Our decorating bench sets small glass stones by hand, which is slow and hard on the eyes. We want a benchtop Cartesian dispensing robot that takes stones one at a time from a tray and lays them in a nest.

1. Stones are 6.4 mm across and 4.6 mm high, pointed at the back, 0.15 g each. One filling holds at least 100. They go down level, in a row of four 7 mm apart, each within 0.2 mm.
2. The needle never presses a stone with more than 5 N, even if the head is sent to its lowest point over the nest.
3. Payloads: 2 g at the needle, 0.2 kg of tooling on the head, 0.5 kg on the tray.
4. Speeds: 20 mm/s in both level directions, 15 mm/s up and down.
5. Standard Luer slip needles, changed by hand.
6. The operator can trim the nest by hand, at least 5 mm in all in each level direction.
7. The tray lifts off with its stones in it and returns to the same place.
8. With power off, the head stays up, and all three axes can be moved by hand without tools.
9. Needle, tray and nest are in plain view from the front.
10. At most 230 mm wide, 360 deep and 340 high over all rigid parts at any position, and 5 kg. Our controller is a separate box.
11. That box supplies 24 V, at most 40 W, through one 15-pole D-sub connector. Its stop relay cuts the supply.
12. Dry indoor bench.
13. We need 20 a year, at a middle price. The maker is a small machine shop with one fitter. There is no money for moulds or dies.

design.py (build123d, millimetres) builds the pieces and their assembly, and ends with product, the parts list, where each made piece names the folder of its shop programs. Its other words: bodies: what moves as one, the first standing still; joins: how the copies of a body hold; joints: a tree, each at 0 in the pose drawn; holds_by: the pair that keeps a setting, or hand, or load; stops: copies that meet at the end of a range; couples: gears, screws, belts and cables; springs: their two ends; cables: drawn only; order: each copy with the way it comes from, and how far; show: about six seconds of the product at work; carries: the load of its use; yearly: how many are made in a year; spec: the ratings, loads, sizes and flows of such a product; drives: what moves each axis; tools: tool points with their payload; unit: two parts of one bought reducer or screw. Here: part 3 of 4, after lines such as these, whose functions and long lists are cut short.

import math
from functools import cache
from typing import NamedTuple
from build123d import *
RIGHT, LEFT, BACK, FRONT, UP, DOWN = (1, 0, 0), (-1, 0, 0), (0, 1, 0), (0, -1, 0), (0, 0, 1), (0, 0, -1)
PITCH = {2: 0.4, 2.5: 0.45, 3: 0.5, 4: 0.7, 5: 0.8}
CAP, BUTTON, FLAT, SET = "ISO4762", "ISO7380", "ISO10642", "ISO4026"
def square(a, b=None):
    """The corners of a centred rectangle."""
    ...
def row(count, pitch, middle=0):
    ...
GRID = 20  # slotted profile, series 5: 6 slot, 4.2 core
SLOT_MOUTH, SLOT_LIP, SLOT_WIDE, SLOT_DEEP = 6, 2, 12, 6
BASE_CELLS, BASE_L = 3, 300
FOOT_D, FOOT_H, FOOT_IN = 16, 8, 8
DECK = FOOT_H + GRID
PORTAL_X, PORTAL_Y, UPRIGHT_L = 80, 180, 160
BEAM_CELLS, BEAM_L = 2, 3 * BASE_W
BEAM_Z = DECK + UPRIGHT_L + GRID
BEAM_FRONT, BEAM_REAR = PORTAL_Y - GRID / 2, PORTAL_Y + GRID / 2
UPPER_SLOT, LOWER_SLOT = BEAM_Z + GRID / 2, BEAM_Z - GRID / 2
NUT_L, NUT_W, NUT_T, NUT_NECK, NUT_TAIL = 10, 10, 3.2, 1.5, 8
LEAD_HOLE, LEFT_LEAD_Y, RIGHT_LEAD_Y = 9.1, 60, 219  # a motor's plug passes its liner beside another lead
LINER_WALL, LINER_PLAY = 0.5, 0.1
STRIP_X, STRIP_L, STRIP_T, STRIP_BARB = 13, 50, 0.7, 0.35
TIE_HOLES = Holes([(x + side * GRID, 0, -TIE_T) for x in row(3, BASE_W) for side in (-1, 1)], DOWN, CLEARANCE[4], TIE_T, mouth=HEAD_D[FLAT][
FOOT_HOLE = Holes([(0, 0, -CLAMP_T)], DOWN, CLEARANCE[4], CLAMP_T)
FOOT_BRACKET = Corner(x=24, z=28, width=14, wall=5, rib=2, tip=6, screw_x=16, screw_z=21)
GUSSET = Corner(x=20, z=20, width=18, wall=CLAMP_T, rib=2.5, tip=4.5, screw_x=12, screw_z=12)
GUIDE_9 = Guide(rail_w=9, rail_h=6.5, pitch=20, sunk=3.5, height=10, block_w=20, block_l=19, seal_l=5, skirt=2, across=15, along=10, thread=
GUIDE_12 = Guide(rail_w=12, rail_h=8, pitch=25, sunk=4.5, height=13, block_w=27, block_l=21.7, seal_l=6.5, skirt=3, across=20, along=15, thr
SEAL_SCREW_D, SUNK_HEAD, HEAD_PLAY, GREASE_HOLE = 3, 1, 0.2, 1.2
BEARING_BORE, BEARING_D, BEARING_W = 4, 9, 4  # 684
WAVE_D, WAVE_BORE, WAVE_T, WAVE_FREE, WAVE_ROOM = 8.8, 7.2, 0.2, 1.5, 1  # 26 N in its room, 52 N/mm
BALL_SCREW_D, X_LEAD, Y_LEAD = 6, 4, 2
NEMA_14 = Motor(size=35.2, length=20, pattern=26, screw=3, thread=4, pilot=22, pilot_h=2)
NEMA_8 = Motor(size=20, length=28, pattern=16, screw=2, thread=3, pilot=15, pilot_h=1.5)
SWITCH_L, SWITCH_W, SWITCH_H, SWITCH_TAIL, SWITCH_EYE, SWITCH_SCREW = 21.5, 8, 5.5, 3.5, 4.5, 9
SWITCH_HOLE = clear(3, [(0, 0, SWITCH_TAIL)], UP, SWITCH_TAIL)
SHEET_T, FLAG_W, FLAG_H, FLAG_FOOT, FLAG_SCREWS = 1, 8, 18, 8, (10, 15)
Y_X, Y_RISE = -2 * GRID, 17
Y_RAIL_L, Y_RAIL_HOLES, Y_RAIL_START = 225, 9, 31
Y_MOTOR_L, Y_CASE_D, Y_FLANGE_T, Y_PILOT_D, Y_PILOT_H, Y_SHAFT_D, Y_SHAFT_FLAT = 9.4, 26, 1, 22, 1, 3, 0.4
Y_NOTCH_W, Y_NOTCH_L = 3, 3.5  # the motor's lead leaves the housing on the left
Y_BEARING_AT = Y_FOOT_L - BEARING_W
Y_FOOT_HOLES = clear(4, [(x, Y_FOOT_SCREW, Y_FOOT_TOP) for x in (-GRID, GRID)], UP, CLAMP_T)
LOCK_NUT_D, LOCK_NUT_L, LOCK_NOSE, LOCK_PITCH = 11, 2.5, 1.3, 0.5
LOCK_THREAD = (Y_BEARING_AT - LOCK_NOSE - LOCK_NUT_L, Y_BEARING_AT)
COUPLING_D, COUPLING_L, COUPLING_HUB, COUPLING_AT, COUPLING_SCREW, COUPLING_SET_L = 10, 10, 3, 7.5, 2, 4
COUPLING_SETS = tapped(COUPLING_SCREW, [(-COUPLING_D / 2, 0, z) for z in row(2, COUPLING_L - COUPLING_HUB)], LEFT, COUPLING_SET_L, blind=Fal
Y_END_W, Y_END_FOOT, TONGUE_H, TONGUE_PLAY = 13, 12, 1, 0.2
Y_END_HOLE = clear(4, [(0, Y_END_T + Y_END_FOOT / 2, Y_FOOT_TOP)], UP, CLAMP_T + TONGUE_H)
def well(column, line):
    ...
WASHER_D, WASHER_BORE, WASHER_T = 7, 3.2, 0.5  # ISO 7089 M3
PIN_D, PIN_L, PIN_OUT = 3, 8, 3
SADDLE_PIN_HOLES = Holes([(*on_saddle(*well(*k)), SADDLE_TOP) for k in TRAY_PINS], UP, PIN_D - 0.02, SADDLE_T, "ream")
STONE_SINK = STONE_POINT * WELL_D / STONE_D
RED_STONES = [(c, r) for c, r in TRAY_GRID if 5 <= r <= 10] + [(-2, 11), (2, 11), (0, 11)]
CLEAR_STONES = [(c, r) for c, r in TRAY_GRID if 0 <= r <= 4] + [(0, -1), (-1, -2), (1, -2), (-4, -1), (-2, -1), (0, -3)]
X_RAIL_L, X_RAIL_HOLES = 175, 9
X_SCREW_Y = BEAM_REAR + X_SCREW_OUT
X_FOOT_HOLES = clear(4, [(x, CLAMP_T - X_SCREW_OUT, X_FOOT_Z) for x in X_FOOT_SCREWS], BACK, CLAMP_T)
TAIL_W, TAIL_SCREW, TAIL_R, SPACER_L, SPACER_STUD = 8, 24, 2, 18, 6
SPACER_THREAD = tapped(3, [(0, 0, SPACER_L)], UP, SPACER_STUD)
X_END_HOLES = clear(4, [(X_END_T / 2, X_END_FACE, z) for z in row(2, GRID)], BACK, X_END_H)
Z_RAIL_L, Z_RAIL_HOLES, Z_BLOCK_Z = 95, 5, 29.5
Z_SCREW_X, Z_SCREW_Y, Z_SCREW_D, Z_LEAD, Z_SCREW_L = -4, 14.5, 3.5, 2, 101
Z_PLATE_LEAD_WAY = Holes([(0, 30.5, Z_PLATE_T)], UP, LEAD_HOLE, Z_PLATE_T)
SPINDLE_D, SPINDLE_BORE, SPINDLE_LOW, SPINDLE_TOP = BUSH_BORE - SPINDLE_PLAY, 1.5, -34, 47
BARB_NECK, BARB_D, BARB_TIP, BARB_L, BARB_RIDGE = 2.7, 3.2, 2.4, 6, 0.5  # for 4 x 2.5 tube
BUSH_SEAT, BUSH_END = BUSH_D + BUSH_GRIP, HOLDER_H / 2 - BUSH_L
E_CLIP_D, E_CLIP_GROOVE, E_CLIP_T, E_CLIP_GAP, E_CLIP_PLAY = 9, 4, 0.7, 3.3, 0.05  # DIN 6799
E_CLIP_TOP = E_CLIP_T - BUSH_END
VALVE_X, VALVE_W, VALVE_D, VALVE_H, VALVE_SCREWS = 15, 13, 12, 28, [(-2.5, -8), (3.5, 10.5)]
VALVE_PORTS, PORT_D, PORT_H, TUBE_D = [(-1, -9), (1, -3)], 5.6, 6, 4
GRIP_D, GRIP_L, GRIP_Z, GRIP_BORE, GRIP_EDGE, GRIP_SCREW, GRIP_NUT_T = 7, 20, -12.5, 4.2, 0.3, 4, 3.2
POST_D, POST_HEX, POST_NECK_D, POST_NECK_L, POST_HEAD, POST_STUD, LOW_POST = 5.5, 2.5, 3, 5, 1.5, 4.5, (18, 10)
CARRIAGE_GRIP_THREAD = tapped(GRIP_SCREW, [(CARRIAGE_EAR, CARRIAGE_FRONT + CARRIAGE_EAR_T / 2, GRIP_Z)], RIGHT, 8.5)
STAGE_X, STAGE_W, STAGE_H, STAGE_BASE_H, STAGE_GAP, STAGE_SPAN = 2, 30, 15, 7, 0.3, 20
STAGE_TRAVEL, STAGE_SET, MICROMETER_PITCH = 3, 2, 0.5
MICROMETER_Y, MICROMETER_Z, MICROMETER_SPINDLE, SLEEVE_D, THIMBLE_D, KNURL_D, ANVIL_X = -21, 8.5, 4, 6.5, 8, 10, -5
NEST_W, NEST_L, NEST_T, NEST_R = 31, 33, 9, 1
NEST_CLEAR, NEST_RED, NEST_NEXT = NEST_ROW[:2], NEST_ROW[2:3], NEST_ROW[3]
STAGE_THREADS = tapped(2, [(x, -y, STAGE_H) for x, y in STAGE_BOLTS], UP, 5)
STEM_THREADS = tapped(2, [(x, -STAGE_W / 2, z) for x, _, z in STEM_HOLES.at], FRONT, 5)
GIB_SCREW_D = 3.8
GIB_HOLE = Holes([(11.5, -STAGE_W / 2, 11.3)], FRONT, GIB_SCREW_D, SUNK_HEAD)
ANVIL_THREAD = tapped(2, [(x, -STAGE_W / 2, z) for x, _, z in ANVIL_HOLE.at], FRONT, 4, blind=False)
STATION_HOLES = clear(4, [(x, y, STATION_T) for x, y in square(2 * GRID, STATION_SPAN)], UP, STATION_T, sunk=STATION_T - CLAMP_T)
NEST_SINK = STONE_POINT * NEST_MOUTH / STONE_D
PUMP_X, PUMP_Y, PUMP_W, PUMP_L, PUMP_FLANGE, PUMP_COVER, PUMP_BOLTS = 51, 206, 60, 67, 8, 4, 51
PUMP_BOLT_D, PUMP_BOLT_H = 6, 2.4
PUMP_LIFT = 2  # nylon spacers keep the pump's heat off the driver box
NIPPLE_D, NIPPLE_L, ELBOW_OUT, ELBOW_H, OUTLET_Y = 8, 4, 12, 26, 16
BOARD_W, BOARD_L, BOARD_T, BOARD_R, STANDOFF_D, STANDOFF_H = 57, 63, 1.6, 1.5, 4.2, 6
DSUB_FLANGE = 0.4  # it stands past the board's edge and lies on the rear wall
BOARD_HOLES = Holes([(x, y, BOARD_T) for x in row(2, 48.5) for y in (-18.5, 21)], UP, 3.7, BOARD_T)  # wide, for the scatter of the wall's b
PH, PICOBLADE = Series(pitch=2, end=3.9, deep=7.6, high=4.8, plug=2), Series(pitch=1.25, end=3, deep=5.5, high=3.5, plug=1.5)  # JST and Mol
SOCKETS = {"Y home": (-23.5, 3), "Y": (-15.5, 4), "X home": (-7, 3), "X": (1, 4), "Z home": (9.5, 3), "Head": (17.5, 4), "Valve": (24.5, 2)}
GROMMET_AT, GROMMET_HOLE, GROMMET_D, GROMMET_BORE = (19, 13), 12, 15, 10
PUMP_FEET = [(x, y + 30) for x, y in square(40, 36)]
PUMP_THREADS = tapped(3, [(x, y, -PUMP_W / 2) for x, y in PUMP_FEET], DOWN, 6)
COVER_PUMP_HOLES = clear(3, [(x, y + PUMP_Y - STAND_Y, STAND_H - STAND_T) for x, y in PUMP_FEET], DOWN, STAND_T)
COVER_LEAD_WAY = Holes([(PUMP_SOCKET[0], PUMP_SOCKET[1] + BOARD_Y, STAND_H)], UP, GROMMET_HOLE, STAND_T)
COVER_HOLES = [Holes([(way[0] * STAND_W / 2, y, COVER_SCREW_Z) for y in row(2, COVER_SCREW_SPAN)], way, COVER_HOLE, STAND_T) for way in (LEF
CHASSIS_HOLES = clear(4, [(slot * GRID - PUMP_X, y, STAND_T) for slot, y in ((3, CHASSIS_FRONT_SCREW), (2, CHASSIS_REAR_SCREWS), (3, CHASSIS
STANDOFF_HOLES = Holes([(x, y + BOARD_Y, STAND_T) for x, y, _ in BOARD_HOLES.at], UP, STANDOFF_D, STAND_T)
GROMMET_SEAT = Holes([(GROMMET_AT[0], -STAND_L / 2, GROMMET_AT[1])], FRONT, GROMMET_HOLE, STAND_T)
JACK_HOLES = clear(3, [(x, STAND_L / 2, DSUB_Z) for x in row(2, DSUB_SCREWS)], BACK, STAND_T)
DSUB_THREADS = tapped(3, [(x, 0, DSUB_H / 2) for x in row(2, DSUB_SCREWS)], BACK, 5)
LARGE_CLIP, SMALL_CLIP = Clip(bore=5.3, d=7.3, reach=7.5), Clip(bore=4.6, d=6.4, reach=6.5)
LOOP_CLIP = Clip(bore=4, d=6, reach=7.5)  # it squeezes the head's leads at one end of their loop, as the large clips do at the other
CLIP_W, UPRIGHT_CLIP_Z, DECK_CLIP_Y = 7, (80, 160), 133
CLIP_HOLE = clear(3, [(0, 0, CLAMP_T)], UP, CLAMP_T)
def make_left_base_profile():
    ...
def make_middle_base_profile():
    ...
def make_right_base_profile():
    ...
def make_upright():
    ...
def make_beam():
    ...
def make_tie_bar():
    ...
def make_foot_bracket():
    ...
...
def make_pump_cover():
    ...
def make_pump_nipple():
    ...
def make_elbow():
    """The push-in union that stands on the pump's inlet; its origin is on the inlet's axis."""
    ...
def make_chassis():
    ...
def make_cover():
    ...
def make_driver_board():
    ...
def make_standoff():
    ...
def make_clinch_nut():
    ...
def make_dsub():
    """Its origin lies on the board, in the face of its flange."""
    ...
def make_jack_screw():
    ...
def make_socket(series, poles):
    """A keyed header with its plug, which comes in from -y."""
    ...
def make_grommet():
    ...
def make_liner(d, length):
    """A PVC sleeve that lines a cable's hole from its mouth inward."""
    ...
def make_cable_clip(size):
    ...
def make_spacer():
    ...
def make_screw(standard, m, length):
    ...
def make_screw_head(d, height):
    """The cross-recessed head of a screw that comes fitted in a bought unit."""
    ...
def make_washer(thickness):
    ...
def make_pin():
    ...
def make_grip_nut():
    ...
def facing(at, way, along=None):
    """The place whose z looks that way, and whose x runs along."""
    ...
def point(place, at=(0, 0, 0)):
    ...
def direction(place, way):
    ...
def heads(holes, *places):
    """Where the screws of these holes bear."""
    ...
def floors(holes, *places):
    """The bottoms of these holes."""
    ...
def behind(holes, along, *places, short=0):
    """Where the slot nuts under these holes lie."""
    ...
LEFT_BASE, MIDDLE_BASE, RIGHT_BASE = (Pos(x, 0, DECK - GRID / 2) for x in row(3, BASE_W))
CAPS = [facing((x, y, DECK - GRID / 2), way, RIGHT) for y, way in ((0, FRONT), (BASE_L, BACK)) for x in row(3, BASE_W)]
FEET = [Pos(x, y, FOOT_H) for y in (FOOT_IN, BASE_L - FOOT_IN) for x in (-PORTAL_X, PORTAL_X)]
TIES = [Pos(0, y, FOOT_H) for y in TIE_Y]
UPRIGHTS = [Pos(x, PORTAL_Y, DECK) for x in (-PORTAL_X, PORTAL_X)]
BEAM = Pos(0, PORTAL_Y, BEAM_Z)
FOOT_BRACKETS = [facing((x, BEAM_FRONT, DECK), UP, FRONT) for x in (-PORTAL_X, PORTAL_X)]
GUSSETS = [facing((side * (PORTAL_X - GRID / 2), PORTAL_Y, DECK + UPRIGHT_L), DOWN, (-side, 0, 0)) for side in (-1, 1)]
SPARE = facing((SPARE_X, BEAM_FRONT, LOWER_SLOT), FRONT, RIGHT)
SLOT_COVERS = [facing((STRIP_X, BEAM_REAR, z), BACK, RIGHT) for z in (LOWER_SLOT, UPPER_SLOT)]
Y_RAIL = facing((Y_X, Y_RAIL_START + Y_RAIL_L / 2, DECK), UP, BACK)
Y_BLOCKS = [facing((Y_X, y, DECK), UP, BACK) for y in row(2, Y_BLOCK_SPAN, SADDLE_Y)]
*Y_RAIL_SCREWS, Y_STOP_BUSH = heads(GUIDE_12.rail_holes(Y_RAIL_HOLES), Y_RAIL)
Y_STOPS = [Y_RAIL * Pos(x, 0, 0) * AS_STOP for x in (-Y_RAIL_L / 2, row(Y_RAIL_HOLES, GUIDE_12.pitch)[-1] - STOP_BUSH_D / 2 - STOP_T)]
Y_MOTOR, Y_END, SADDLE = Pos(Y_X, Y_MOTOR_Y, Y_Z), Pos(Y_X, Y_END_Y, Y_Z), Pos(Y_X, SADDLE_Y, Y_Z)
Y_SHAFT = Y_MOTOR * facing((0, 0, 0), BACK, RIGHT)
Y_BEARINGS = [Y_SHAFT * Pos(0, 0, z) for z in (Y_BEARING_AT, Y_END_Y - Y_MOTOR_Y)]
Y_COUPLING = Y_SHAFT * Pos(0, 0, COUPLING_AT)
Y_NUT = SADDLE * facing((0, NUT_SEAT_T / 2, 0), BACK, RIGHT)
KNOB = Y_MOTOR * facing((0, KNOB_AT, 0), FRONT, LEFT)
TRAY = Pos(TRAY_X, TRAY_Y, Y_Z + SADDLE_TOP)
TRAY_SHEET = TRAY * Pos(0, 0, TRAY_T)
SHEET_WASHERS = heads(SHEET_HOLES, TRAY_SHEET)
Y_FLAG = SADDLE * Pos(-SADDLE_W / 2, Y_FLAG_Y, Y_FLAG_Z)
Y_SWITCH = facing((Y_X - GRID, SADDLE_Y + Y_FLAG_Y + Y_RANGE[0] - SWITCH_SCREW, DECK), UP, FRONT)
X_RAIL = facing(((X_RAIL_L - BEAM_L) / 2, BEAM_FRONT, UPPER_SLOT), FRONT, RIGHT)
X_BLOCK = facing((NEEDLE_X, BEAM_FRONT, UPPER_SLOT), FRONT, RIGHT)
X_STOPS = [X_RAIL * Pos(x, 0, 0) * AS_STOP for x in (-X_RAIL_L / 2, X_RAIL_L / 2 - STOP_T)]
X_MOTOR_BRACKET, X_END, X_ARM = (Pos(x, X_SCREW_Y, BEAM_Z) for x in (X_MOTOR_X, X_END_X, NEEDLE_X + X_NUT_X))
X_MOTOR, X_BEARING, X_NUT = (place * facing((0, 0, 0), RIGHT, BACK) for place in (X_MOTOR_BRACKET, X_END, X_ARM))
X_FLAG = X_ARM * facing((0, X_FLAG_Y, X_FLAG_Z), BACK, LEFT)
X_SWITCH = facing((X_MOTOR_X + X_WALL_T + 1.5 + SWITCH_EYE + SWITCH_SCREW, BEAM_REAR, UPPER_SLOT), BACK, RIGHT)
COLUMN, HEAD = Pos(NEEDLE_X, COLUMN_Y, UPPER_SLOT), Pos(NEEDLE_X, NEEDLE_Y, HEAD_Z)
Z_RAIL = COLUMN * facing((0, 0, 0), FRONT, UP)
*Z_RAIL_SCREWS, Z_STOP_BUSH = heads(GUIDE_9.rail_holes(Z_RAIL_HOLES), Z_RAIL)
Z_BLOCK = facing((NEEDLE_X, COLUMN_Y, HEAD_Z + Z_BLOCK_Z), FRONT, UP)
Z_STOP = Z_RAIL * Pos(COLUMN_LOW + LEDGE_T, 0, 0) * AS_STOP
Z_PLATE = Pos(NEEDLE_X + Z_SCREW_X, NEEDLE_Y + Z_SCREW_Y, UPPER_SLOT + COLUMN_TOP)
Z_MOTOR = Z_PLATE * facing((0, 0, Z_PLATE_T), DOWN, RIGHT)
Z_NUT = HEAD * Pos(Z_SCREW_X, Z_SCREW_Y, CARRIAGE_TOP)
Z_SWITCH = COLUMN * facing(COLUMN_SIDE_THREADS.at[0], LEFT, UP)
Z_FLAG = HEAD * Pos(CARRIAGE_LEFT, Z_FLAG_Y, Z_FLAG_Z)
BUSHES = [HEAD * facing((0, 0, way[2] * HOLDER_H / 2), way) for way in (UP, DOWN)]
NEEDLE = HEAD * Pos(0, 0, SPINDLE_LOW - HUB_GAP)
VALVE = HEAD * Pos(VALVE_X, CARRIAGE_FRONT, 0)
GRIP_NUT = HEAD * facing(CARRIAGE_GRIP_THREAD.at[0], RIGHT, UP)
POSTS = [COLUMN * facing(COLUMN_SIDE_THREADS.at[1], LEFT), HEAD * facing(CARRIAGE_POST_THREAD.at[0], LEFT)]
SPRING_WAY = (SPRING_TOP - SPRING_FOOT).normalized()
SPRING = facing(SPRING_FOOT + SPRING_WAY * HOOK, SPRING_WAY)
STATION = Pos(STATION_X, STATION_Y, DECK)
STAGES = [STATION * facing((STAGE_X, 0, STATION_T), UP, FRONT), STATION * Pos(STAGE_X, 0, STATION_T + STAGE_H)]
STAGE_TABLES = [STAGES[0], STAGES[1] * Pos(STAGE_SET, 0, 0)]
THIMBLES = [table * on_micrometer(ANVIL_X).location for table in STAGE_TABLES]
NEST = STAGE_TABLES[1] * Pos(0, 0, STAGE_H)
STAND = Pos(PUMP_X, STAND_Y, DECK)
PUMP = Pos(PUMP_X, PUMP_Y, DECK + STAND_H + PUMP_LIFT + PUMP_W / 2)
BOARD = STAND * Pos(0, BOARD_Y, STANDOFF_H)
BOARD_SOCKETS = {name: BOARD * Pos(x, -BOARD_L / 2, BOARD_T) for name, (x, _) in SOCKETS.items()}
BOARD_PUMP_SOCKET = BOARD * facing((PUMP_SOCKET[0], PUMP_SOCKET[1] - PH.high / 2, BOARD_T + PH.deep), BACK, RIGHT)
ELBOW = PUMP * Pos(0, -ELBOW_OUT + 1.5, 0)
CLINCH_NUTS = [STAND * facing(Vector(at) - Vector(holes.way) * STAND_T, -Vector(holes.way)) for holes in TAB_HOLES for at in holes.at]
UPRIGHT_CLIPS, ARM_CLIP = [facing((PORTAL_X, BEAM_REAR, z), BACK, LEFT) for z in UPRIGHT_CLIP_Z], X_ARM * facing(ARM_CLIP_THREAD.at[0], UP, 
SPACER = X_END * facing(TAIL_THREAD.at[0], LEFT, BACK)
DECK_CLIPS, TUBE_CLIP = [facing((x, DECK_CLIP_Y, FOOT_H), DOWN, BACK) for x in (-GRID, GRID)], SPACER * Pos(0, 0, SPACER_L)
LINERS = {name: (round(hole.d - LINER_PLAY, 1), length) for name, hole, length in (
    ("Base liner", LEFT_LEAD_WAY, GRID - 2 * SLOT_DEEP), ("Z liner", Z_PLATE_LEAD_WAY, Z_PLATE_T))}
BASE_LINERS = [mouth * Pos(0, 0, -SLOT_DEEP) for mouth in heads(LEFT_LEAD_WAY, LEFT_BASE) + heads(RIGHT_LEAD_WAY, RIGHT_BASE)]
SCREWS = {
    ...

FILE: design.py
    "Chassis screw": (BUTTON, 4, 6, "frame", heads(CHASSIS_HOLES, STAND)),
    "Board screw": (BUTTON, 3, 6, "frame", heads(BOARD_HOLES, BOARD)),
    "Pump screw": (BUTTON, 3, 8, "frame", heads(COVER_PUMP_HOLES, STAND)),
    "Cover screw": (BUTTON, 3, 5, "frame", [at for holes in COVER_HOLES for at in heads(holes, STAND)]),
    "Clip screw": (BUTTON, 3, 8, "frame", heads(CLIP_HOLE, *UPRIGHT_CLIPS, *DECK_CLIPS, TUBE_CLIP)),
}

# name: thread, tail, and its places
SLOT_NUTS = {
    "Under slot nut M4": (4, 0, behind(TIE_HOLES, BACK, *TIES) + behind(FOOT_HOLE, BACK, *FEET)),
    "Under slot nut M3": (3, 0, behind(CLIP_HOLE, BACK, *DECK_CLIPS)),
    "Long slot nut": (4, NUT_TAIL, behind(Y_FOOT_HOLES, FRONT, Y_MOTOR) + behind(STATION_HOLES, FRONT, STATION) + behind(FOOT_BRACKET.holes[0], FRONT, *FOOT_BRACKETS)),
    "Deck slot nut M4": (4, 0, behind(Y_END_HOLE, BACK, Y_END, short=TONGUE_H) + behind(CHASSIS_HOLES, BACK, STAND)),
    "Deck slot nut M3": (3, 0, behind(SWITCH_HOLE, BACK, Y_SWITCH)),
    "Upright slot nut M4": (4, 0, behind(FOOT_BRACKET.holes[1], UP, *FOOT_BRACKETS) + behind(GUSSET.holes[1], UP, *GUSSETS)),
    "Upright slot nut M3": (3, 0, behind(CLIP_HOLE, UP, *UPRIGHT_CLIPS)),
    "Beam slot nut M4": (4, 0, behind(GUSSET.holes[0], RIGHT, *GUSSETS) + behind(X_FOOT_HOLES, RIGHT, X_MOTOR_BRACKET) + behind(X_END_HOLES, RIGHT, X_END) + [SPARE]),
    "Beam slot nut M3": (3, 0, behind(SWITCH_HOLE, RIGHT, X_SWITCH)),
}


def screws(name):
    standard, m, length, _, places = SCREWS[name]
    return [place * make_screw(standard, m, length) for place in places]


def slot_nuts(name):
    m, tail, places = SLOT_NUTS[name]
    return [place * make_slot_nut(m, tail) for place in places]


def placed(piece, places):
    return [place * piece for place in places]


def block_ends(guide, blocks):
    return [block * Rot(0, 0, turn) * Pos(guide.block_l / 2, 0, 0) for block in blocks for turn in (0, 180)]


def seals(guide, *blocks):
    return placed(make_block_seal(guide), block_ends(guide, blocks))


def seal_screws(guide, *blocks):
    return placed(make_screw_head(SEAL_SCREW_D, SUNK_HEAD), floors(guide.seal_holes, *block_ends(guide, blocks)))


def socket(name):
    return BOARD_SOCKETS[name] * make_socket(PICOBLADE, SOCKETS[name][1])


def stones(on_tray, on_nest):
    places = [TRAY_SHEET * Pos(*well(*k), SHEET_T) for k in on_tray] + [NEST * Pos(at) * Pos(0, 0, STONE_SINK - NEST_SINK) for at in on_nest]
    return placed(make_stone(), places)


if __name__ == "__main__":
    assembly = Compound(children=[
        LEFT_BASE * make_left_base_profile(),  # Left base profile-1
        MIDDLE_BASE * make_middle_base_profile(),  # Middle base profile-1
        RIGHT_BASE * make_right_base_profile(),  # Right base profile-1
        *placed(make_tie_bar(), TIES),  # Tie bar
        *placed(make_end_cap(), CAPS),  # End cap
        *placed(make_foot(), FEET),  # Foot
        *placed(make_upright(), UPRIGHTS),  # Upright
        BEAM * make_beam(),  # Beam-1
        *placed(make_foot_bracket(), FOOT_BRACKETS),  # Foot bracket
        *placed(make_gusset(), GUSSETS),  # Gusset
        *placed(make_slot_cover(), SLOT_COVERS),  # Slot cover

        Y_RAIL * make_rail(GUIDE_12, Y_RAIL_L, Y_RAIL_HOLES),  # Y rail-1
        Y_RAIL * make_nut_strip(GUIDE_12, Y_RAIL_HOLES),  # Y nut strip-1
        *placed(make_block(GUIDE_12), Y_BLOCKS),  # Y block
        *seals(GUIDE_12, *Y_BLOCKS),  # Y block seal
        *seal_screws(GUIDE_12, *Y_BLOCKS),  # Y seal screw
        *placed(make_large_rail_stop(), Y_STOPS),  # Large rail stop
        *placed(make_stop_bush(), [Y_STOP_BUSH, Z_STOP_BUSH]),  # Stop bush
        Y_MOTOR * Pos(0, -Y_FLANGE_T, 0) * make_y_motor_housing(),  # Y motor housing-1
        Y_MOTOR * make_y_motor_bracket(),  # Y motor bracket-1
        Y_SHAFT * make_y_motor(),  # Y motor-1
        Y_SHAFT * make_y_motor_shaft(),  # Y motor shaft-1
        Y_COUPLING * make_y_coupling(),  # Y coupling-1
        Y_SHAFT * make_y_screw(),  # Y screw-1
        Y_NUT * make_ball_nut(),  # Y nut-1
        *placed(make_inner_ring(), Y_BEARINGS + [X_BEARING]),  # Bearing inner ring
        *placed(make_outer_ring(), Y_BEARINGS + [X_BEARING]),  # Bearing outer ring
        Y_BEARINGS[1] * Pos(0, 0, BEARING_W + WAVE_ROOM / 2) * make_wave_washer(),  # Wave washer-1
        Y_MOTOR * facing((0, Y_BEARING_AT, 0), FRONT, RIGHT) * make_lock_nut(),  # Lock nut-1
        KNOB * make_knob(),  # Knob-1
        Y_END * make_y_end_block(),  # Y end block-1
        SADDLE * make_y_nut_bracket(),  # Y nut bracket-1
        SADDLE * make_saddle(),  # Saddle-1
        *placed(make_pin(), [SADDLE * Pos(at) * Pos(0, 0, PIN_OUT - PIN_L) for at in SADDLE_PIN_HOLES.at]),  # Tray pin
        TRAY * make_tray_body(),  # Tray body-1
        TRAY_SHEET * make_tray_sheet(),  # Tray sheet-1
        *placed(make_washer(WASHER_T), SHEET_WASHERS),  # Sheet washer
        *placed(make_home_switch(), [Y_SWITCH, X_SWITCH, Z_SWITCH]),  # Home switch
        *placed(make_home_flag(), [Y_FLAG, X_FLAG]),  # Home flag

        X_RAIL * make_rail(GUIDE_9, X_RAIL_L, X_RAIL_HOLES),  # X rail-1
        X_RAIL * make_nut_strip(GUIDE_9, X_RAIL_HOLES),  # X nut strip-1
        X_BLOCK * make_block(GUIDE_9),  # X block-1
        *seals(GUIDE_9, X_BLOCK),  # X block seal
        *seal_screws(GUIDE_9, X_BLOCK),  # X seal screw
        *placed(make_small_rail_stop(), X_STOPS + [Z_STOP]),  # Small rail stop
        X_MOTOR_BRACKET * make_x_motor_bracket(),  # X motor bracket-1
        X_MOTOR * make_stepper(NEMA_14, BALL_SCREW_D),  # X motor-1
        X_MOTOR * make_x_screw(),  # X screw-1
        X_NUT * make_ball_nut(),  # X nut-1
        X_END * make_x_end_block(),  # X end block-1
        X_ARM * make_x_nut_arm(),  # X nut arm-1

        COLUMN * make_column(),  # Column-1
        Z_RAIL * make_rail(GUIDE_9, Z_RAIL_L, Z_RAIL_HOLES),  # Z rail-1
        Z_BLOCK * make_block(GUIDE_9),  # Z block-1
        *seals(GUIDE_9, Z_BLOCK),  # Z block seal
        *seal_screws(GUIDE_9, Z_BLOCK),  # Z seal screw
        Z_PLATE * make_z_motor_plate(),  # Z motor plate-1
        Z_MOTOR * make_stepper(NEMA_8, Z_SCREW_D),  # Z motor-1
        Z_MOTOR * make_z_screw(),  # Z screw-1
        Z_NUT * make_z_nut(),  # Z nut-1
        HEAD * make_z_carriage(),  # Z carriage-1
        Z_FLAG * make_z_flag(),  # Z flag-1
        *placed(make_spring_post(), POSTS),  # Spring post
        SPRING * make_spring(),  # Spring-1
        HEAD * make_needle_holder(),  # Needle holder-1
        *placed(make_spindle_bush(), BUSHES),  # Spindle bush
        HEAD * make_spindle(),  # Spindle-1
        HEAD * Pos(0, 0, -BUSH_END) * make_e_clip(),  # Spindle clip-1
        HEAD * Pos(0, 0, E_CLIP_TOP) * make_float_spring(),  # Float spring-1
        NEEDLE * make_needle_hub(),  # Needle hub-1
        NEEDLE * make_cannula(),  # Cannula-1
        VALVE * make_valve(),  # Valve-1
        GRIP_NUT * make_grip_nut(),  # Grip nut-1
        GRIP_NUT * Pos(0, 0, GRIP_NUT_T) * make_grip(),  # Grip-1

        STATION * make_station_plate(),  # Station plate-1
        *placed(make_stage_base(), STAGES),  # Stage base
        *placed(make_micrometer_stem(), STAGES),  # Micrometer stem
        *placed(make_stage_table(), STAGE_TABLES),  # Stage table
        *placed(make_anvil(), STAGE_TABLES),  # Stage anvil
        *placed(make_screw_head(GIB_SCREW_D, SUNK_HEAD), floors(GIB_HOLE, *STAGE_TABLES)),  # Stage gib screw
        *placed(make_thimble(), THIMBLES),  # Micrometer thimble
        NEST * make_nest(),  # Nest-1
        *stones(RED_STONES, NEST_RED),  # Red stone
        *stones(CLEAR_STONES, NEST_CLEAR),  # Clear stone

        STAND * make_chassis(),  # Chassis-1
        STAND * make_cover(),  # Cover-1
        *placed(make_standoff(), [STAND * Pos(x, y, 0) for x, y, _ in STANDOFF_HOLES.at]),  # Standoff
        *placed(make_clinch_nut(), CLINCH_NUTS),  # Clinch nut
        BOARD * make_driver_board(),  # Driver board-1
        BOARD * Pos(0, BOARD_L / 2 + DSUB_FLANGE, BOARD_T) * make_dsub(),  # Base connector-1
        *placed(make_jack_screw(), heads(JACK_HOLES, STAND)),  # Jack screw
        socket("Y"),  # Y socket-1
        socket("X"),  # X socket-1
        socket("Head"),  # Head socket-1
        socket("Y home"),  # Y home socket-1
        socket("X home"),  # X home socket-1
        socket("Z home"),  # Z home socket-1
        socket("Valve"),  # Valve socket-1
        BOARD_PUMP_SOCKET * make_socket(PH, 2),  # Pump socket-1

        *placed(make_grommet(), heads(GROMMET_SEAT, STAND) + heads(COVER_LEAD_WAY, STAND)),  # Grommet
        *placed(make_liner(*LINERS["Base liner"]), BASE_LINERS),  # Base liner
        *placed(make_liner(*LINERS["Z liner"]), heads(Z_PLATE_LEAD_WAY, Z_PLATE)),  # Z liner
        *placed(make_cable_clip(LARGE_CLIP), UPRIGHT_CLIPS),  # Large clip
        ARM_CLIP * make_cable_clip(LOOP_CLIP),  # Loop clip-1
        *placed(make_cable_clip(SMALL_CLIP), [*DECK_CLIPS, TUBE_CLIP]),  # Small clip
        SPACER * make_spacer(),  # Spacer-1
        *placed(make_washer(PUMP_LIFT), heads(PUMP_THREADS, PUMP)),  # Pump spacer
        PUMP * make_pump_body(),  # Pump body-1
        PUMP * facing((0, 0, 0), FRONT) * make_pump_cover(),  # Pump cover-1
        *placed(make_screw_head(PUMP_BOLT_D, PUMP_BOLT_H), [PUMP * facing((x, 2, z), FRONT) for x, z in square(PUMP_BOLTS)]),  # Pump bolt
        *placed(make_pump_nipple(), [PUMP * facing((0, -PUMP_COVER, 0), FRONT, RIGHT), PUMP * Pos(0, OUTLET_Y, PUMP_W / 2)]),  # Pump nipple
        ELBOW * make_elbow(),  # Pump union-1

        *screws("Tie screw"),  # Tie screw
        *screws("Foot screw"),  # Foot screw
        *screws("Upright bolt"),  # Upright bolt
        *screws("Beam bolt"),  # Beam bolt
        *screws("Bracket screw"),  # Bracket screw
        *screws("Gusset screw"),  # Gusset screw
        *screws("Spare screw"),  # Spare screw
        *screws("Y rail screw"),  # Y rail screw
        *screws("Y stop screw"),  # Y stop screw
        *screws("Y motor screw"),  # Y motor screw
        *screws("Y mount screw"),  # Y mount screw
        *screws("Knob set screw"),  # Knob set screw
        *screws("Coupling set screw"),  # Coupling set screw
        *screws("Y nut screw"),  # Y nut screw
        *screws("Saddle screw"),  # Saddle screw
        *screws("Nut bracket screw"),  # Nut bracket screw
        *screws("Y flag screw"),  # Y flag screw
        *screws("Tray screw"),  # Tray screw
        *screws("Sheet screw"),  # Sheet screw
        *screws("Switch screw"),  # Switch screw
        *screws("X rail screw"),  # X rail screw
        *screws("X mount screw"),  # X mount screw
        *screws("X motor screw"),  # X motor screw
        *screws("X end screw"),  # X end screw
        *screws("X nut screw"),  # X nut screw
        *screws("X flag screw"),  # X flag screw
        *screws("Column screw"),  # Column screw
        *screws("Arm screw"),  # Arm screw
        *screws("Z rail screw"),  # Z rail screw
        *screws("Z stop screw"),  # Z stop screw
        *screws("Z plate screw"),  # Z plate screw
        *screws("Z motor screw"),  # Z motor screw
        *screws("Z switch screw"),  # Z switch screw
        *screws("Arm clip screw"),  # Arm clip screw
        *screws("Carriage screw"),  # Carriage screw
        *screws("Holder screw"),  # Holder screw
        *screws("Z nut screw"),  # Z nut screw
        *screws("Z flag screw"),  # Z flag screw
        *screws("Valve screw"),  # Valve screw
        *screws("Grip screw"),  # Grip screw
        *screws("Station screw"),  # Station screw
        *screws("Lower stage screw"),  # Lower stage screw
        *screws("Upper stage screw"),  # Upper stage screw
        *screws("Lower stem screw"),  # Lower stem screw
        *screws("Upper stem screw"),  # Upper stem screw
        *screws("Lower anvil screw"),  # Lower anvil screw
        *screws("Upper anvil screw"),  # Upper anvil screw
        *screws("Nest screw"),  # Nest screw
        *screws("Chassis screw"),  # Chassis screw
        *screws("Board screw"),  # Board screw
        *screws("Pump screw"),  # Pump screw
        *screws("Cover screw"),  # Cover screw
        *screws("Clip screw"),  # Clip screw
        *slot_nuts("Under slot nut M4"),  # Under slot nut M4
        *slot_nuts("Under slot nut M3"),  # Under slot nut M3
        *slot_nuts("Long slot nut"),  # Long slot nut
        *slot_nuts("Deck slot nut M4"),  # Deck slot nut M4
        *slot_nuts("Deck slot nut M3"),  # Deck slot nut M3
        *slot_nuts("Upright slot nut M4"),  # Upright slot nut M4
        *slot_nuts("Upright slot nut M3"),  # Upright slot nut M3
        *slot_nuts("Beam slot nut M4"),  # Beam slot nut M4
        *slot_nuts("Beam slot nut M3"),  # Beam slot nut M3
    ])


# ================================================================ the product
def made(name, material, finish, **more):
    return name, {"folder": name.lower().replace(" ", "_"), "material": material, "finish": finish, **more}


def threads_of(*holes):
    return [{"male": False, "d": h.d, "pitch": PITCH[h.d], "from": list(at), "to": list(Vector(at) - Vector(h.way) * h.depth)} for h in holes for at in h.at]


def bought(name, unit, material, finish, grams, *holes, **more):
    return name, {"bought": unit, "material": material, "finish": finish, "grams": grams, **({"threads": threads_of(*holes)} if holes else {}), **more}


def thread(male, d, pitch, start, end, place=Location()):
    return [{"male": male, "d": d, "pitch": pitch, "from": list(point(place, (0, 0, start))), "to": list(point(place, (0, 0, end)))}]


def guide_parts(axis, guide, length, grams):
    unit = f"miniature linear guide MGN{guide.rail_w}C, rail {length} long"
    return [
        bought(f"{axis} rail", unit, "stainless steel 420", "#9a8a78 steel", round(grams[0] * length)),
        bought(f"{axis} block", unit, "stainless steel 420", "steel", grams[1], guide.block_holes),
        bought(f"{axis} block seal", unit, "acetal (POM)", "black plastic", 1),
        bought(f"{axis} seal screw", unit, "stainless steel 304", "stainless steel", 0.05),
    ]


def copies(name, first=1, last=None):
    """The names of a run of copies; for fasteners all of them, if no end is given."""
    last = last or len((SCREWS.get(name) or SLOT_NUTS[name])[-1])
    return [f"{name}-{k}" for k in range(first, last + 1)]


def put(names, way=None, travel=30, **more):
    step = {"put": names.split(", ") if isinstance(names, str) else names, **more}
    return {**step, "from": list(way), "travel": travel} if way else step


def drive_in(name, room=2):
    """The steps that drive these screws, one for each way that they point."""
    _, _, length, _, places = SCREWS[name]
    ways = {}
    for copy, place in zip(copies(name), places):
        ways.setdefault(tuple(round(v) for v in direction(place, UP)), []).append(copy)
    return [put(names, way, length + room) for way, names in ways.items()]


def group(name, steps, way=None, travel=60, **more):
    return [{"group": name, "steps": steps}, put([f"@{name}"], way, travel, **more)]


def bearing(k):
    return [f"Bearing inner ring-{k}", f"Bearing outer ring-{k}"]


def runner(axis, k=1):
    return [f"{axis} block-{k}", *copies(f"{axis} block seal", 2 * k - 1, 2 * k), *copies(f"{axis} seal screw", 4 * k - 3, 4 * k)]


def stage(k):
    return [f"{name}-{k}" for name in ("Stage base", "Micrometer stem", "Stage table", "Stage anvil", "Stage gib screw", "Micrometer thimble")]


def moving(body):
    return [copy for name, screw in SCREWS.items() if screw[3] == body for copy in copies(name)]


EXTRUDED, MILLED, STAINLESS, ACETAL = "aluminium 6063-T6", "aluminium 6061-T6", "stainless steel 304", "acetal (POM)"
FREE_CUTTING, BRONZE = "free-cutting steel 11SMnPb30", "phosphor bronze"
SILVER, BLACK = "aluminium", "#151515 anodised aluminium"
Y_MOTOR_UNIT = f"flat stepper motor NEMA 11, {Y_MOTOR_L} long, housed, double shaft, 1.8 deg, 0.5 A, 0.01 N m, for a 24 V chopper driver"
Y_SCREW_UNIT = f"ball screw {BALL_SCREW_D}x{Y_LEAD} with flanged nut, ends machined"
X_UNIT = f"stepper motor NEMA 14, 0.9 deg, 0.5 A, 0.05 N m, for a 24 V chopper driver, with integral ball screw {BALL_SCREW_D}x{X_LEAD} and nut"
Z_UNIT = f"stepper motor NEMA 8, 1.8 deg, 0.5 A, 0.015 N m, for a 24 V chopper driver, with integral lead screw Tr{Z_SCREW_D}x{Z_LEAD} and nut"
STAGE_UNIT = "micrometer stage 30 x 30, 6 mm travel, lead screw 0.5 mm, sprung table"
PUMP_UNIT = "piston vacuum pump 24 V 14 W, 7 l/min, with push-in union"
NEEDLE_UNIT = "blunt dispensing needle 18 G x 40, Luer slip hub"
PUMP_PARTS = ["Pump body-1", "Pump cover-1", "Pump union-1", *copies("Pump bolt", 1, 4), *copies("Pump nipple", 1, 2)]
BOARD_PARTS = ["Base connector-1", *[f"{name} socket-1" for name in SOCKETS], "Pump socket-1"]
TRAY_STONES = copies("Red stone", 1, len(RED_STONES)) + copies("Clear stone", 1, len(CLEAR_STONES))
NEST_STONES = copies("Red stone", len(RED_STONES) + 1, len(RED_STONES + NEST_RED)) + copies("Clear stone", len(CLEAR_STONES) + 1, len(CLEAR_STONES + NEST_CLEAR))
SCREW_FINISH = {"Valve screw": "blackened steel", "Grip screw": "nickel"}

PIECES = dict([
    made("Left base profile", EXTRUDED, SILVER),
    made("Middle base profile", EXTRUDED, SILVER),
    made("Right base profile", EXTRUDED, SILVER),
    made("Upright", EXTRUDED, SILVER),
    made("Beam", EXTRUDED, SILVER),
    made("Tie bar", EXTRUDED, SILVER),
    made("Foot bracket", MILLED, SILVER),
    made("Gusset", MILLED, BLACK),
    made("Y motor housing", MILLED, "#1fb0dc anodised aluminium"),
    made("Y motor bracket", MILLED, SILVER),
    made("Y end block", MILLED, SILVER),
    made("Y nut bracket", MILLED, SILVER),
    made("Saddle", MILLED, SILVER),
    made("Knob", ACETAL, "#c4b87c plastic"),
    made("Tray body", "phenolic laminate", "#8c3a14 plastic"),
    made("Tray sheet", STAINLESS, "stainless steel"),
    made("Large rail stop", "rubber NBR", "grey rubber"),
    made("Small rail stop", "rubber NBR", "grey rubber"),
    made("Stop bush", FREE_CUTTING, "blackened steel"),
    made("Home flag", "steel DC01", "zinc steel"),
    made("Z flag", "steel DC01", "zinc steel"),
    made("X motor bracket", MILLED, SILVER),
    made("X end block", MILLED, SILVER),
    made("X nut arm", MILLED, SILVER),
    made("Column", MILLED, SILVER),
    made("Z motor plate", MILLED, SILVER),
    made("Z carriage", MILLED, SILVER, threads=threads_of(CARRIAGE_GRIP_THREAD)),
    made("Needle holder", MILLED, "#b07e62 anodised aluminium"),
    made("Spindle bush", BRONZE, "#2a2624 bronze"),
    made("Spindle", STAINLESS, "stainless steel"),
    made("Grip", ACETAL, "white plastic"),
    made("Spring", STAINLESS, "stainless steel"),
    made("Float spring", STAINLESS, "stainless steel"),
    made("Station plate", MILLED, SILVER),
    made("Nest", MILLED, SILVER),
    made("Chassis", "steel DC01", "#303234 paint"),
    made("Cover", "steel DC01", "#303234 paint"),
    made("Driver board", "FR4", "green"),
    bought("End cap", "push-in end cap for profile 20 x 60", "PA6", "#222226 plastic", 4),
    bought("Slot cover", f"snap-in cover strip for 6 mm slot, {STRIP_L} long", "PP", "grey plastic", 0.4),
    bought("Foot", "screw-on rubber foot 16 x 8 with steel washer", "rubber", "black rubber", 2),
    *guide_parts("Y", GUIDE_12, Y_RAIL_L, (0.65, 32)),
    *guide_parts("X", GUIDE_9, X_RAIL_L, (0.38, 14)),
    *guide_parts("Z", GUIDE_9, Z_RAIL_L, (0.38, 14)),
    bought("Y motor", Y_MOTOR_UNIT, "electrical steel M270-35A", "steel", 26),
    bought("Y motor shaft", Y_MOTOR_UNIT, "stainless steel 303", "stainless steel", 2),
    bought("Y coupling", f"Oldham coupling {COUPLING_D} x {COUPLING_L}, bores {Y_SHAFT_D} and {Y_SHAFT_D}, 0.2 N m", MILLED, SILVER, 2, COUPLING_SETS),
    bought("Y screw", Y_SCREW_UNIT, "bearing steel 100Cr6", "steel", 51, threads=thread(True, BEARING_BORE, LOCK_PITCH, *LOCK_THREAD)),
    bought("Y nut", Y_SCREW_UNIT, "bearing steel 100Cr6", "steel", 16),
    bought("Lock nut", "bearing lock nut M4x0.5, self-locking", "steel C45", "blackened steel", 2, threads=thread(False, BEARING_BORE, LOCK_PITCH, 0, LOCK_NOSE + LOCK_NUT_L)),
    ("Bearing inner ring", {"bought": "BEARING 684"}),
    ("Bearing outer ring", {"bought": "BEARING 684"}),
    bought("Wave washer", f"bearing preload wave washer for a {BEARING_D} mm seat, 26 N at {WAVE_ROOM} mm", "stainless spring steel 301", "stainless steel", 0.04, flexible=True),
    bought("X motor", X_UNIT, "electrical steel M270-35A", "blackened steel", 90, NEMA_14.holes),
    bought("X screw", X_UNIT, "bearing steel 100Cr6", "steel", 40),
    bought("X nut", X_UNIT, "bearing steel 100Cr6", "steel", 16),
    bought("Z motor", Z_UNIT, "electrical steel M270-35A", "blackened steel", 55, NEMA_8.holes),
    bought("Z screw", Z_UNIT, "stainless steel 303", "stainless steel", 8),
    bought("Z nut", Z_UNIT, ACETAL, "grey plastic", 0.5),
    bought("Home switch", "flat inductive proximity switch 24 V, NPN, normally closed, 1.5 mm", "PBT-GF30", "dark grey plastic", 3),
    bought("Spring post", "anchor post M3 for tension springs, grooved, hexagon 5.5", "stainless steel 303", "stainless steel", 1.3, threads=thread(True, 3, PITCH[3], 0, -POST_STUD)),
    bought("Needle hub", NEEDLE_UNIT, "PP", "#2fa55f plastic", 0.3),
    bought("Cannula", NEEDLE_UNIT, STAINLESS, "stainless steel", 0.3),
    bought("Valve", "3/2 solenoid valve 24 V 1 W, vented, push-in ports 4 mm", "PBT-GF30", "#e4e2d4 plastic", 12),
    bought("Stage base", STAGE_UNIT, MILLED, BLACK, 20, STEM_THREADS),
    bought("Stage table", STAGE_UNIT, MILLED, BLACK, 15, STAGE_THREADS, ANVIL_THREAD),
    bought("Micrometer stem", STAGE_UNIT, STAINLESS, "stainless steel", 12, threads=thread(False, MICROMETER_SPINDLE, MICROMETER_PITCH, 0, 8, on_micrometer(14).location)),
    bought("Micrometer thimble", STAGE_UNIT, STAINLESS, "stainless steel", 11, threads=thread(True, MICROMETER_SPINDLE, MICROMETER_PITCH, 13, 31)),
    bought("Stage anvil", STAGE_UNIT, STAINLESS, "stainless steel", 7),
    bought("Stage gib screw", STAGE_UNIT, STAINLESS, "stainless steel", 0.1),
    bought("Red stone", "glass chaton SS29, red", "glass", "#e0184c plastic", 0.15, prop=True),
    bought("Clear stone", "glass chaton SS29, crystal", "glass", "#f4f6f8 plastic", 0.15, prop=True),
    bought("Pump body", PUMP_UNIT, "aluminium A380", "#8a8688 paint", 660, PUMP_THREADS),
    bought("Pump cover", PUMP_UNIT, "PA6-GF30", "#0c0c0c plastic", 15),
    bought("Pump bolt", PUMP_UNIT, "mild steel S235", "copper", 0.5),
    bought("Pump nipple", PUMP_UNIT, "brass C360", "brass", 3),
    bought("Pump union", PUMP_UNIT, "PBT-GF30", "#d8d4c8 plastic", 3),
    bought("Pump spacer", f"nylon spacer M3, {WASHER_D} x {PUMP_LIFT}", "PA6", "black plastic", 0.07),
    bought("Base connector", "D-sub connector DA-15, pins, right angle, 5 A", "PBT-GF30", "steel", 12, DSUB_THREADS),
    bought("Jack screw", "D-sub hex jack screw M3", "brass C360", "nickel", 1, threads=thread(True, 3, PITCH[3], 0, -5)),
    *[bought(f"{name} socket", f"Molex PicoBlade connector, {poles} poles, 1 A, header and plug", "PA6", "white plastic", 0.2) for name, (_, poles) in SOCKETS.items()],
    bought("Pump socket", "JST PH connector, 2 poles, 2 A, upright header and plug", "PA6", "white plastic", 0.4),
    bought("Grommet", f"rubber grommet {GROMMET_BORE} x {GROMMET_HOLE}", "rubber", "black rubber", 0.4),
    *[bought(name, f"PVC sleeve {d:g} x {d - 2 * LINER_WALL:g}, {length} long", "PVC", "white plastic", 0.05) for name, (d, length) in LINERS.items()],
    *[bought(name, f"nylon P-clip {clip.bore} mm", "PA6", "#e8e6dc plastic", 0.4) for name, clip in (("Large clip", LARGE_CLIP), ("Loop clip", LOOP_CLIP), ("Small clip", SMALL_CLIP))],
    bought("Spacer", f"hex spacer M3 x {SPACER_L}, male and female", "brass C360", "nickel", 3.5, threads=threads_of(SPACER_THREAD) + thread(True, 3, PITCH[3], 0, -SPACER_STUD)),
    ("Clinch nut", {"bought": "CLINCH M3"}),
    ("Standoff", {"bought": f"STANDOFF M3x{STANDOFF_H}"}),
    ("Tray pin", {"bought": f"ISO2338 {PIN_D}x{PIN_L}"}),
    ("Spindle clip", {"bought": f"DIN6799 {E_CLIP_GROOVE}"}),
    ("Sheet washer", {"bought": "ISO7089 M3", "finish": "stainless steel"}),
    ("Grip nut", {"bought": f"ISO4032 M{GRIP_SCREW}"}),
    *[(name, {"bought": f"{standard} M{m}x{length}", "finish": SCREW_FINISH.get(name, "stainless steel")}) for name, (standard, m, length, *_) in SCREWS.items()],
    *[bought(name, f"slot nut M{m} with sprung ball, for 6 mm slot, {NUT_L + tail} long", "mild steel S235", "zinc steel", 2 + tail / 4, slot_nut_thread(m)) for name, (m, tail, _) in SLOT_NUTS.items()],
    *[bought(f"{axis} nut strip", f"rail nut strip for 6 mm slot, {count} x M3 at {guide.pitch}", MILLED, SILVER, grams, slot_nut_thread(3, row(count, guide.pitch)))
      for axis, guide, count, grams in (("Y", GUIDE_12, Y_RAIL_HOLES, 21), ("X", GUIDE_9, X_RAIL_HOLES, 17))],
])

ORDER = [
    put("Middle base profile-1"),
    put("Left base profile-1", LEFT),
    put("Right base profile-1", RIGHT),
    put("Base liner-1, Base liner-2", DOWN),
    put(copies("Under slot nut M4") + copies("Under slot nut M3"), BACK, BASE_L),
    put(copies("Long slot nut") + copies("Deck slot nut M4") + copies("Deck slot nut M3") + ["Y nut strip-1"], BACK, BASE_L),
    put("Tie bar-1, Tie bar-2", DOWN),
    *drive_in("Tie screw"),
    put(copies("Foot", 1, len(FEET)), DOWN),
    *drive_in("Foot screw"),
    put("Upright-1, Upright-2", UP),
    *drive_in("Upright bolt"),
    put(copies("Upright slot nut M4") + copies("Upright slot nut M3"), UP, UPRIGHT_L),
    put("Foot bracket-1, Foot bracket-2", FRONT),
    *drive_in("Bracket screw"),
    put("Gusset-1, Gusset-2", FRONT),
    *drive_in("Gusset screw", room=25)[1:],
    *group("beam", [put("Beam-1"), put(copies("Beam slot nut M4") + copies("Beam slot nut M3") + ["X nut strip-1"], RIGHT, BEAM_L)], UP),
    *drive_in("Beam bolt"),
    *drive_in("Gusset screw", room=25)[:1],
    *drive_in("Spare screw"),

    put("Y rail-1", UP),
    *drive_in("Y rail screw", room=25),
    put(runner("Y", 1), BACK, Y_RAIL_L),
    put(runner("Y", 2), BACK, Y_RAIL_L),
    put("Large rail stop-1", FRONT, 10),
    put("Large rail stop-2", BACK, 30),
    put("Stop bush-1", UP),
    *drive_in("Y stop screw"),
    put("Home switch-1", UP),
    put("Home switch-2", BACK),
    *drive_in("Switch screw"),
    *group("y drive", [
        put("Y screw-1, Y nut-1"),
        put("Y nut bracket-1", FRONT, 130),
        *drive_in("Y nut screw"),
        *group("y bracket", [put("Y motor bracket-1"), put(bearing(1), BACK, 10)], FRONT, 30),
        put("Lock nut-1", FRONT, 25),
        put("Y coupling-1", FRONT, 20),
        put("Coupling set screw-2", LEFT, 10),
        put("Y motor-1, Y motor shaft-1", FRONT, 15),
        put("Y motor housing-1", FRONT, 30),
        *drive_in("Y motor screw"),
        put("Coupling set screw-1", LEFT, 10),
        put("Knob-1", FRONT, 10),
        *drive_in("Knob set screw"),
        put(bearing(2), BACK, 10),
        *group("y end", [put("Y end block-1"), put("Wave washer-1", FRONT, 10)], BACK, 10),
    ], UP),
    # The bracket is tightened first, square to the rail; the end block is pushed on until its bearing stands flush, and tightened there.
    *drive_in("Y mount screw"),
    *group("saddle", [put("Saddle-1"), put("Tray pin-1, Tray pin-2", UP, 10), put("Home flag-1", LEFT, 15), *drive_in("Y flag screw")], UP),
    *drive_in("Saddle screw"),
    *drive_in("Nut bracket screw"),
    put("Tray body-1", UP),
    *drive_in("Tray screw"),
    put("Tray sheet-1", UP),
    put(copies("Sheet washer", 1, len(SHEET_WASHERS)), UP, 10),
    *drive_in("Sheet screw"),

    put("X rail-1", FRONT),
    *drive_in("X rail screw"),
    put(runner("X"), RIGHT, 130),
    put("Small rail stop-1", LEFT, 10),
    put("Small rail stop-2", RIGHT, 10),
    *group("x drive", [
        put("X motor-1, X screw-1, X nut-1"),
        put("X motor bracket-1", path=[[3, 0, 0], [0, -50, 0]]),
        *drive_in("X motor screw"),
        put(bearing(3), RIGHT, 20),
        put("X end block-1", RIGHT, 20),
    ], BACK),
    *drive_in("X mount screw"),
    *drive_in("X end screw"),
    put("Slot cover-1, Slot cover-2", BACK, 8),
    *group("nut arm", [put("X nut arm-1"), put("Home flag-2", RIGHT, 15), *drive_in("X flag screw")], path=[[-14, 0, 0], [0, 0, 50]]),
    put("Column-1", FRONT),
    *drive_in("Column screw"),
    *drive_in("Arm screw"),
    # The nut is clamped with the carriage at the motor; end block and motor bracket are then tightened with it at the far end.
    *drive_in("X nut screw"),
    put("Loop clip-1", UP),
    *drive_in("Arm clip screw"),

    put("Z rail-1", FRONT),
    *drive_in("Z rail screw"),
    put("Small rail stop-3", UP, Z_RAIL_L + 5),
    put(runner("Z"), UP, 60),
    put("Stop bush-2", FRONT),
    *drive_in("Z stop screw"),
    put("Home switch-3", LEFT),
    *drive_in("Z switch screw"),
    put("Spring post-1", LEFT),
    *group("z carriage", [
        put("Needle holder-1"),
        put("Spindle bush-2", DOWN, 10),
        *group("spindle", [put("Spindle-1"), put("Spindle clip-1", LEFT, 10)], UP),
        put("Float spring-1", UP, 65),
        put("Spindle bush-1", UP, 50),
        put("Z carriage-1", BACK),
        *drive_in("Holder screw"),
        put("Z flag-1, Spring post-2", LEFT),
        *drive_in("Z flag screw"),
    ], FRONT),
    *drive_in("Carriage screw"),
    put("Z nut-1", UP, 60),
    *drive_in("Z nut screw"),
    *group("z motor", [put("Z motor-1, Z screw-1"), put("Z motor plate-1", DOWN, Z_SCREW_L + 5), *drive_in("Z motor screw")], UP, Z_SCREW_L + 5),
    *drive_in("Z plate screw"),
    put("Z liner-1", UP, 40),
    put("Spring-1", SPRING_WAY.cross(Vector(LEFT)).normalized(), 10),  # stretched, and hooked on the posts' necks
    put("Valve-1", FRONT),
    *drive_in("Valve screw"),
    *group("grip", [put("Grip screw-1"), put("Grip-1", LEFT, 35), put("Grip nut-1", LEFT, 15)], RIGHT, 15),

    put("Station plate-1", UP),
    *drive_in("Station screw", room=25),
    # The stages are sold assembled; the steps inside their groups are their maker's
    *group("lower stage", [put(stage(1)), *drive_in("Lower stem screw"), *drive_in("Lower anvil screw")], UP),
    *drive_in("Lower stage screw", room=STAGE_H),
    *group("upper stage", [put(stage(2)), *drive_in("Upper stem screw"), *drive_in("Upper anvil screw")], UP),
    *drive_in("Upper stage screw", room=STAGE_H),
    put("Nest-1", UP),
    *drive_in("Nest screw", room=NEST_T),

    # Each lead comes with its plug on, which passes every sleeve and grommet; clips and slot covers close over the leads.
    put("Large clip-1, Large clip-2", BACK),
    put("Small clip-1, Small clip-2", DOWN),
    put("Spacer-1", LEFT, 10),
    put("Small clip-3", LEFT, 10),
    *drive_in("Clip screw"),
    *group("chassis", [put("Chassis-1"), put(copies("Standoff", 1, 4), DOWN, 10), put(copies("Clinch nut", 1, 2), RIGHT, 5),
                       put(copies("Clinch nut", 3, 4), LEFT, 5), put("Grommet-1", FRONT, 10)], UP),
    *drive_in("Chassis screw"),
    *group("board", [put("Driver board-1"), put(BOARD_PARTS, UP, 15)], path=[[0, 0, 1.3], [0, -7, 0], [0, 0, 40]]),
    put("Jack screw-1, Jack screw-2", BACK, 10),
    *drive_in("Board screw"),
    *group("pump", [put(PUMP_PARTS), put(copies("Pump spacer", 1, len(PUMP_FEET)), DOWN, 10), put("Cover-1", DOWN), put("Grommet-2", DOWN), *drive_in("Pump screw")], UP, 40),
    *drive_in("Cover screw"),

    put(copies("End cap", 1, 1), FRONT, 10), put(copies("End cap", 2, 2), FRONT, 10), put(copies("End cap", 3, 3), FRONT, 10),
    put(copies("End cap", 4, 4), BACK, 10), put(copies("End cap", 5, 5), BACK, 10), put(copies("End cap", 6, 6), BACK, 10),
    put("Needle hub-1, Cannula-1", DOWN, 10),
    put(TRAY_STONES + NEST_STONES, UP, 10),
]

MOTOR_LEAD, THIN_LEAD, STRAND, ABREAST = 2.4, 1.8, 2.1, 1.1
BUNDLE = (MOTOR_LEAD, THIN_LEAD, MOTOR_LEAD, THIN_LEAD, THIN_LEAD)  # Z motor, Z home, X motor, X home, valve
UNDER_DECK, IN_SLOT, BEND = FOOT_H - SMALL_CLIP.d / 2, BEAM_REAR - SLOT_LIP - 2, 10


def cable(d, finish, *stations):
    return {"d": d, "finish": finish, "through": [[body, list(at), list(Vector(way).normalized())] for body, at, way in stations]}


def fixed(*stations):
    return [("frame", at, way) for at, way in stations]


def strand(k, clip=None, leads=len(BUNDLE)):
    """Where the k-th lead lies in a bundle that is loose, or squeezed in a clip; the last lead is -1."""
    radius, angle = (clip.bore - BUNDLE[k]) / 2 if clip else STRAND, math.radians(54 + 360 / leads * k)
    return radius * math.cos(angle), radius * math.sin(angle)


def plug(name):
    return point(BOARD_SOCKETS[name], (0, -PICOBLADE.plug, PICOBLADE.high / 2)), BACK


def under_deck(side, name):
    """Down through the left profile, through two clips under the base, and up into the chassis."""
    down, up, turn = Y_X - GRID + side, 2 * GRID + side, UNDER_DECK + BEND
    left, right = (point(clip, SMALL_CLIP.eye) - (0, side, 0) for clip in DECK_CLIPS)
    return fixed(
        ((down, LEFT_LEAD_Y, DECK - SLOT_DEEP), DOWN), ((down, LEFT_LEAD_Y, turn), DOWN), ((down, LEFT_LEAD_Y + BEND, UNDER_DECK), BACK),
        ((down, left.Y - 2 * GRID, UNDER_DECK), BACK), (left - (CLIP_W / 2, 0, 0), RIGHT), (right + (CLIP_W / 2, 0, 0), RIGHT), ((up, right.Y + GRID, UNDER_DECK), BACK),
        ((up, RIGHT_LEAD_Y - BEND, UNDER_DECK), BACK), ((up, RIGHT_LEAD_Y, turn), UP), ((up, RIGHT_LEAD_Y, DECK - 1), UP), plug(name))


def down_upright(k, name):
    """Through the clips behind the right upright and the grommet, to a plug."""
    (u, v), gate = strand(k), point(STAND, GROMMET_SEAT.at[0])
    lower, upper = (point(clip, LARGE_CLIP.eye) + (*strand(k, LARGE_CLIP), 0) for clip in UPRIGHT_CLIPS)
    return fixed(
        (upper + (0, 0, CLIP_W), DOWN), (lower - (0, 0, CLIP_W), DOWN), ((gate.X + u, lower.Y, gate.Z + BEND + 2), DOWN),
        (gate + (u, -1, v), BACK), plug(name))


def over_beam(k, name):
    """Through the clip on the nut arm, and in a free loop behind the beam."""
    (u, v), (across, up), clip = strand(k), strand(k, LOOP_CLIP, leads=3), point(ARM_CLIP, LOOP_CLIP.eye)
    return [
        ("carriage", clip + (across, -CLIP_W, up), BACK), ("carriage", clip + (across, CLIP_W, up), BACK),
        ("carriage", (clip.X + u + 25, BASE_L + 10, BEAM_Z + v), (1, 0.2, -0.2)),
        ("frame", (PORTAL_X - LARGE_CLIP.reach + u, X_SCREW_Y + 5, LOWER_SLOT - 10 - v), FRONT), *down_upright(k, name)]


def z_plate_way(side):
    at = point(Z_PLATE, Z_PLATE_LEAD_WAY.at[0]) + (side, 0, 0)
    return [("carriage", at + (0, 0, 4), DOWN), ("carriage", at - (0, 0, 8), DOWN)]


def switch_tail(body, switch):
    return body, point(switch, (SWITCH_L - SWITCH_SCREW - SWITCH_EYE, 0, SWITCH_H / 2)), direction(switch, RIGHT)


NEEDLE_PORT, PUMP_PORT = (point(VALVE, (x, y, VALVE_H / 2 + 1)) for x, y in VALVE_PORTS)
BARB, UNION = point(HEAD, (0, 0, SPINDLE_TOP)), point(ELBOW, (0, 0, ELBOW_H - 9))
PUMP_PLUG, TUBE_GUIDE = point(BOARD_PUMP_SOCKET, (0, -PH.plug, PH.high / 2)), point(TUBE_CLIP, SMALL_CLIP.eye)
Y_MOTOR_TAIL = point(Y_MOTOR, (-Y_CASE_D / 2, -Y_FLANGE_T - Y_NOTCH_L / 2, 0))
BLACK_LEAD, GREY_LEAD, WHITE_LEAD, AIR_TUBE = "black rubber", "grey rubber", "#e8e6dc plastic", "#e6e2d2 plastic"

# Supply: the controller is a box of its own, and reaches the board by the base connector.
#   24 V, 1.2 A   from the controller's supply, through its stop relay (the stop button cuts this rail),
#                 and the board's 2 A fuse: motor drivers, switches, valve and pump
#   5 V, 30 mA    from the board's regulator: the drivers' logic and the switches' pull-ups
# X motor, 0.35 A   driver A1, X socket        X home switch   X home socket, to the base connector
# Y motor, 0.5 A    driver A2, Y socket        Y home switch   Y home socket, to the base connector
# Z motor, 0.5 A    driver A3, Head socket     Z home switch   Z home socket, to the base connector
# Valve, 0.04 A     transistor Q1, Valve socket     Pump, 0.6 A     transistor Q2, Pump socket
# The steppers run without encoders or brakes. Without power the Z motor's detent holds the head,
# and the grip moves it: about 18 N up or down, and 10 N along the beam.
CABLES = [
    cable(TUBE_D, AIR_TUBE,  # pump to valve
          *fixed((UNION, UP), (UNION + (0, 0, 12), UP), (UNION + (0, 42, 62), (0.05, 0.3, 1)),
                 (TUBE_GUIDE - (0, 0, CLIP_W / 2), UP), (TUBE_GUIDE + (0, 0, CLIP_W / 2), UP), (TUBE_GUIDE + (3, -1, 28), (0.05, -0.15, 1))),
          ("head", PUMP_PORT + (38, 45, 135), (-0.55, -0.83, 0)), ("head", PUMP_PORT + (9, 0, 41), (-0.3, 0, -1)), ("head", PUMP_PORT + (0, 0, 8), DOWN), ("head", PUMP_PORT, DOWN)),
    cable(TUBE_D, AIR_TUBE,  # valve to spindle
          ("head", NEEDLE_PORT, UP), ("head", NEEDLE_PORT + (0, 0, 8), UP), ("head", NEEDLE_PORT + (12, -2, 50), (0.45, -0.05, 1)), ("head", NEEDLE_PORT + (22, -4, 80), UP),
          ("head", NEEDLE_PORT + (8, -5, 94), LEFT), ("head", NEEDLE_PORT + (-6, -4, 80), DOWN), ("spindle", BARB + (3.5, -1, 18), (-0.35, 0.1, -1)),
          ("spindle", BARB + (0, 0, BARB_L), DOWN)),
    cable(MOTOR_LEAD, BLACK_LEAD,  # Y motor
          *fixed((Y_MOTOR_TAIL, LEFT), (Y_MOTOR_TAIL + (-8, 8, -1), (0, 1, -0.3)),
                 ((Y_X - GRID + ABREAST, 37, DECK + 6.5), BACK), ((Y_X - GRID + ABREAST, LEFT_LEAD_Y - BEND, DECK + 6), BACK)), *under_deck(ABREAST, "Y")),
    cable(THIN_LEAD, GREY_LEAD, switch_tail("frame", Y_SWITCH), *under_deck(-ABREAST, "Y home")),  # Y home switch
    cable(MOTOR_LEAD, BLACK_LEAD,  # X motor
          *fixed((point(X_MOTOR_BRACKET, (-16, NEMA_14.size / 2, -10)), BACK), (point(X_MOTOR_BRACKET, (-2, 30, -12)), RIGHT),
                 (point(X_MOTOR_BRACKET, (32, -4, -13)), (0.45, -1, 0)), ((-17, IN_SLOT, LOWER_SLOT), RIGHT), ((40, IN_SLOT, LOWER_SLOT), RIGHT),
                 ((58, BEAM_REAR + 3, LOWER_SLOT - 1), (1, 0.2, -0.3))), *down_upright(2, "X")),
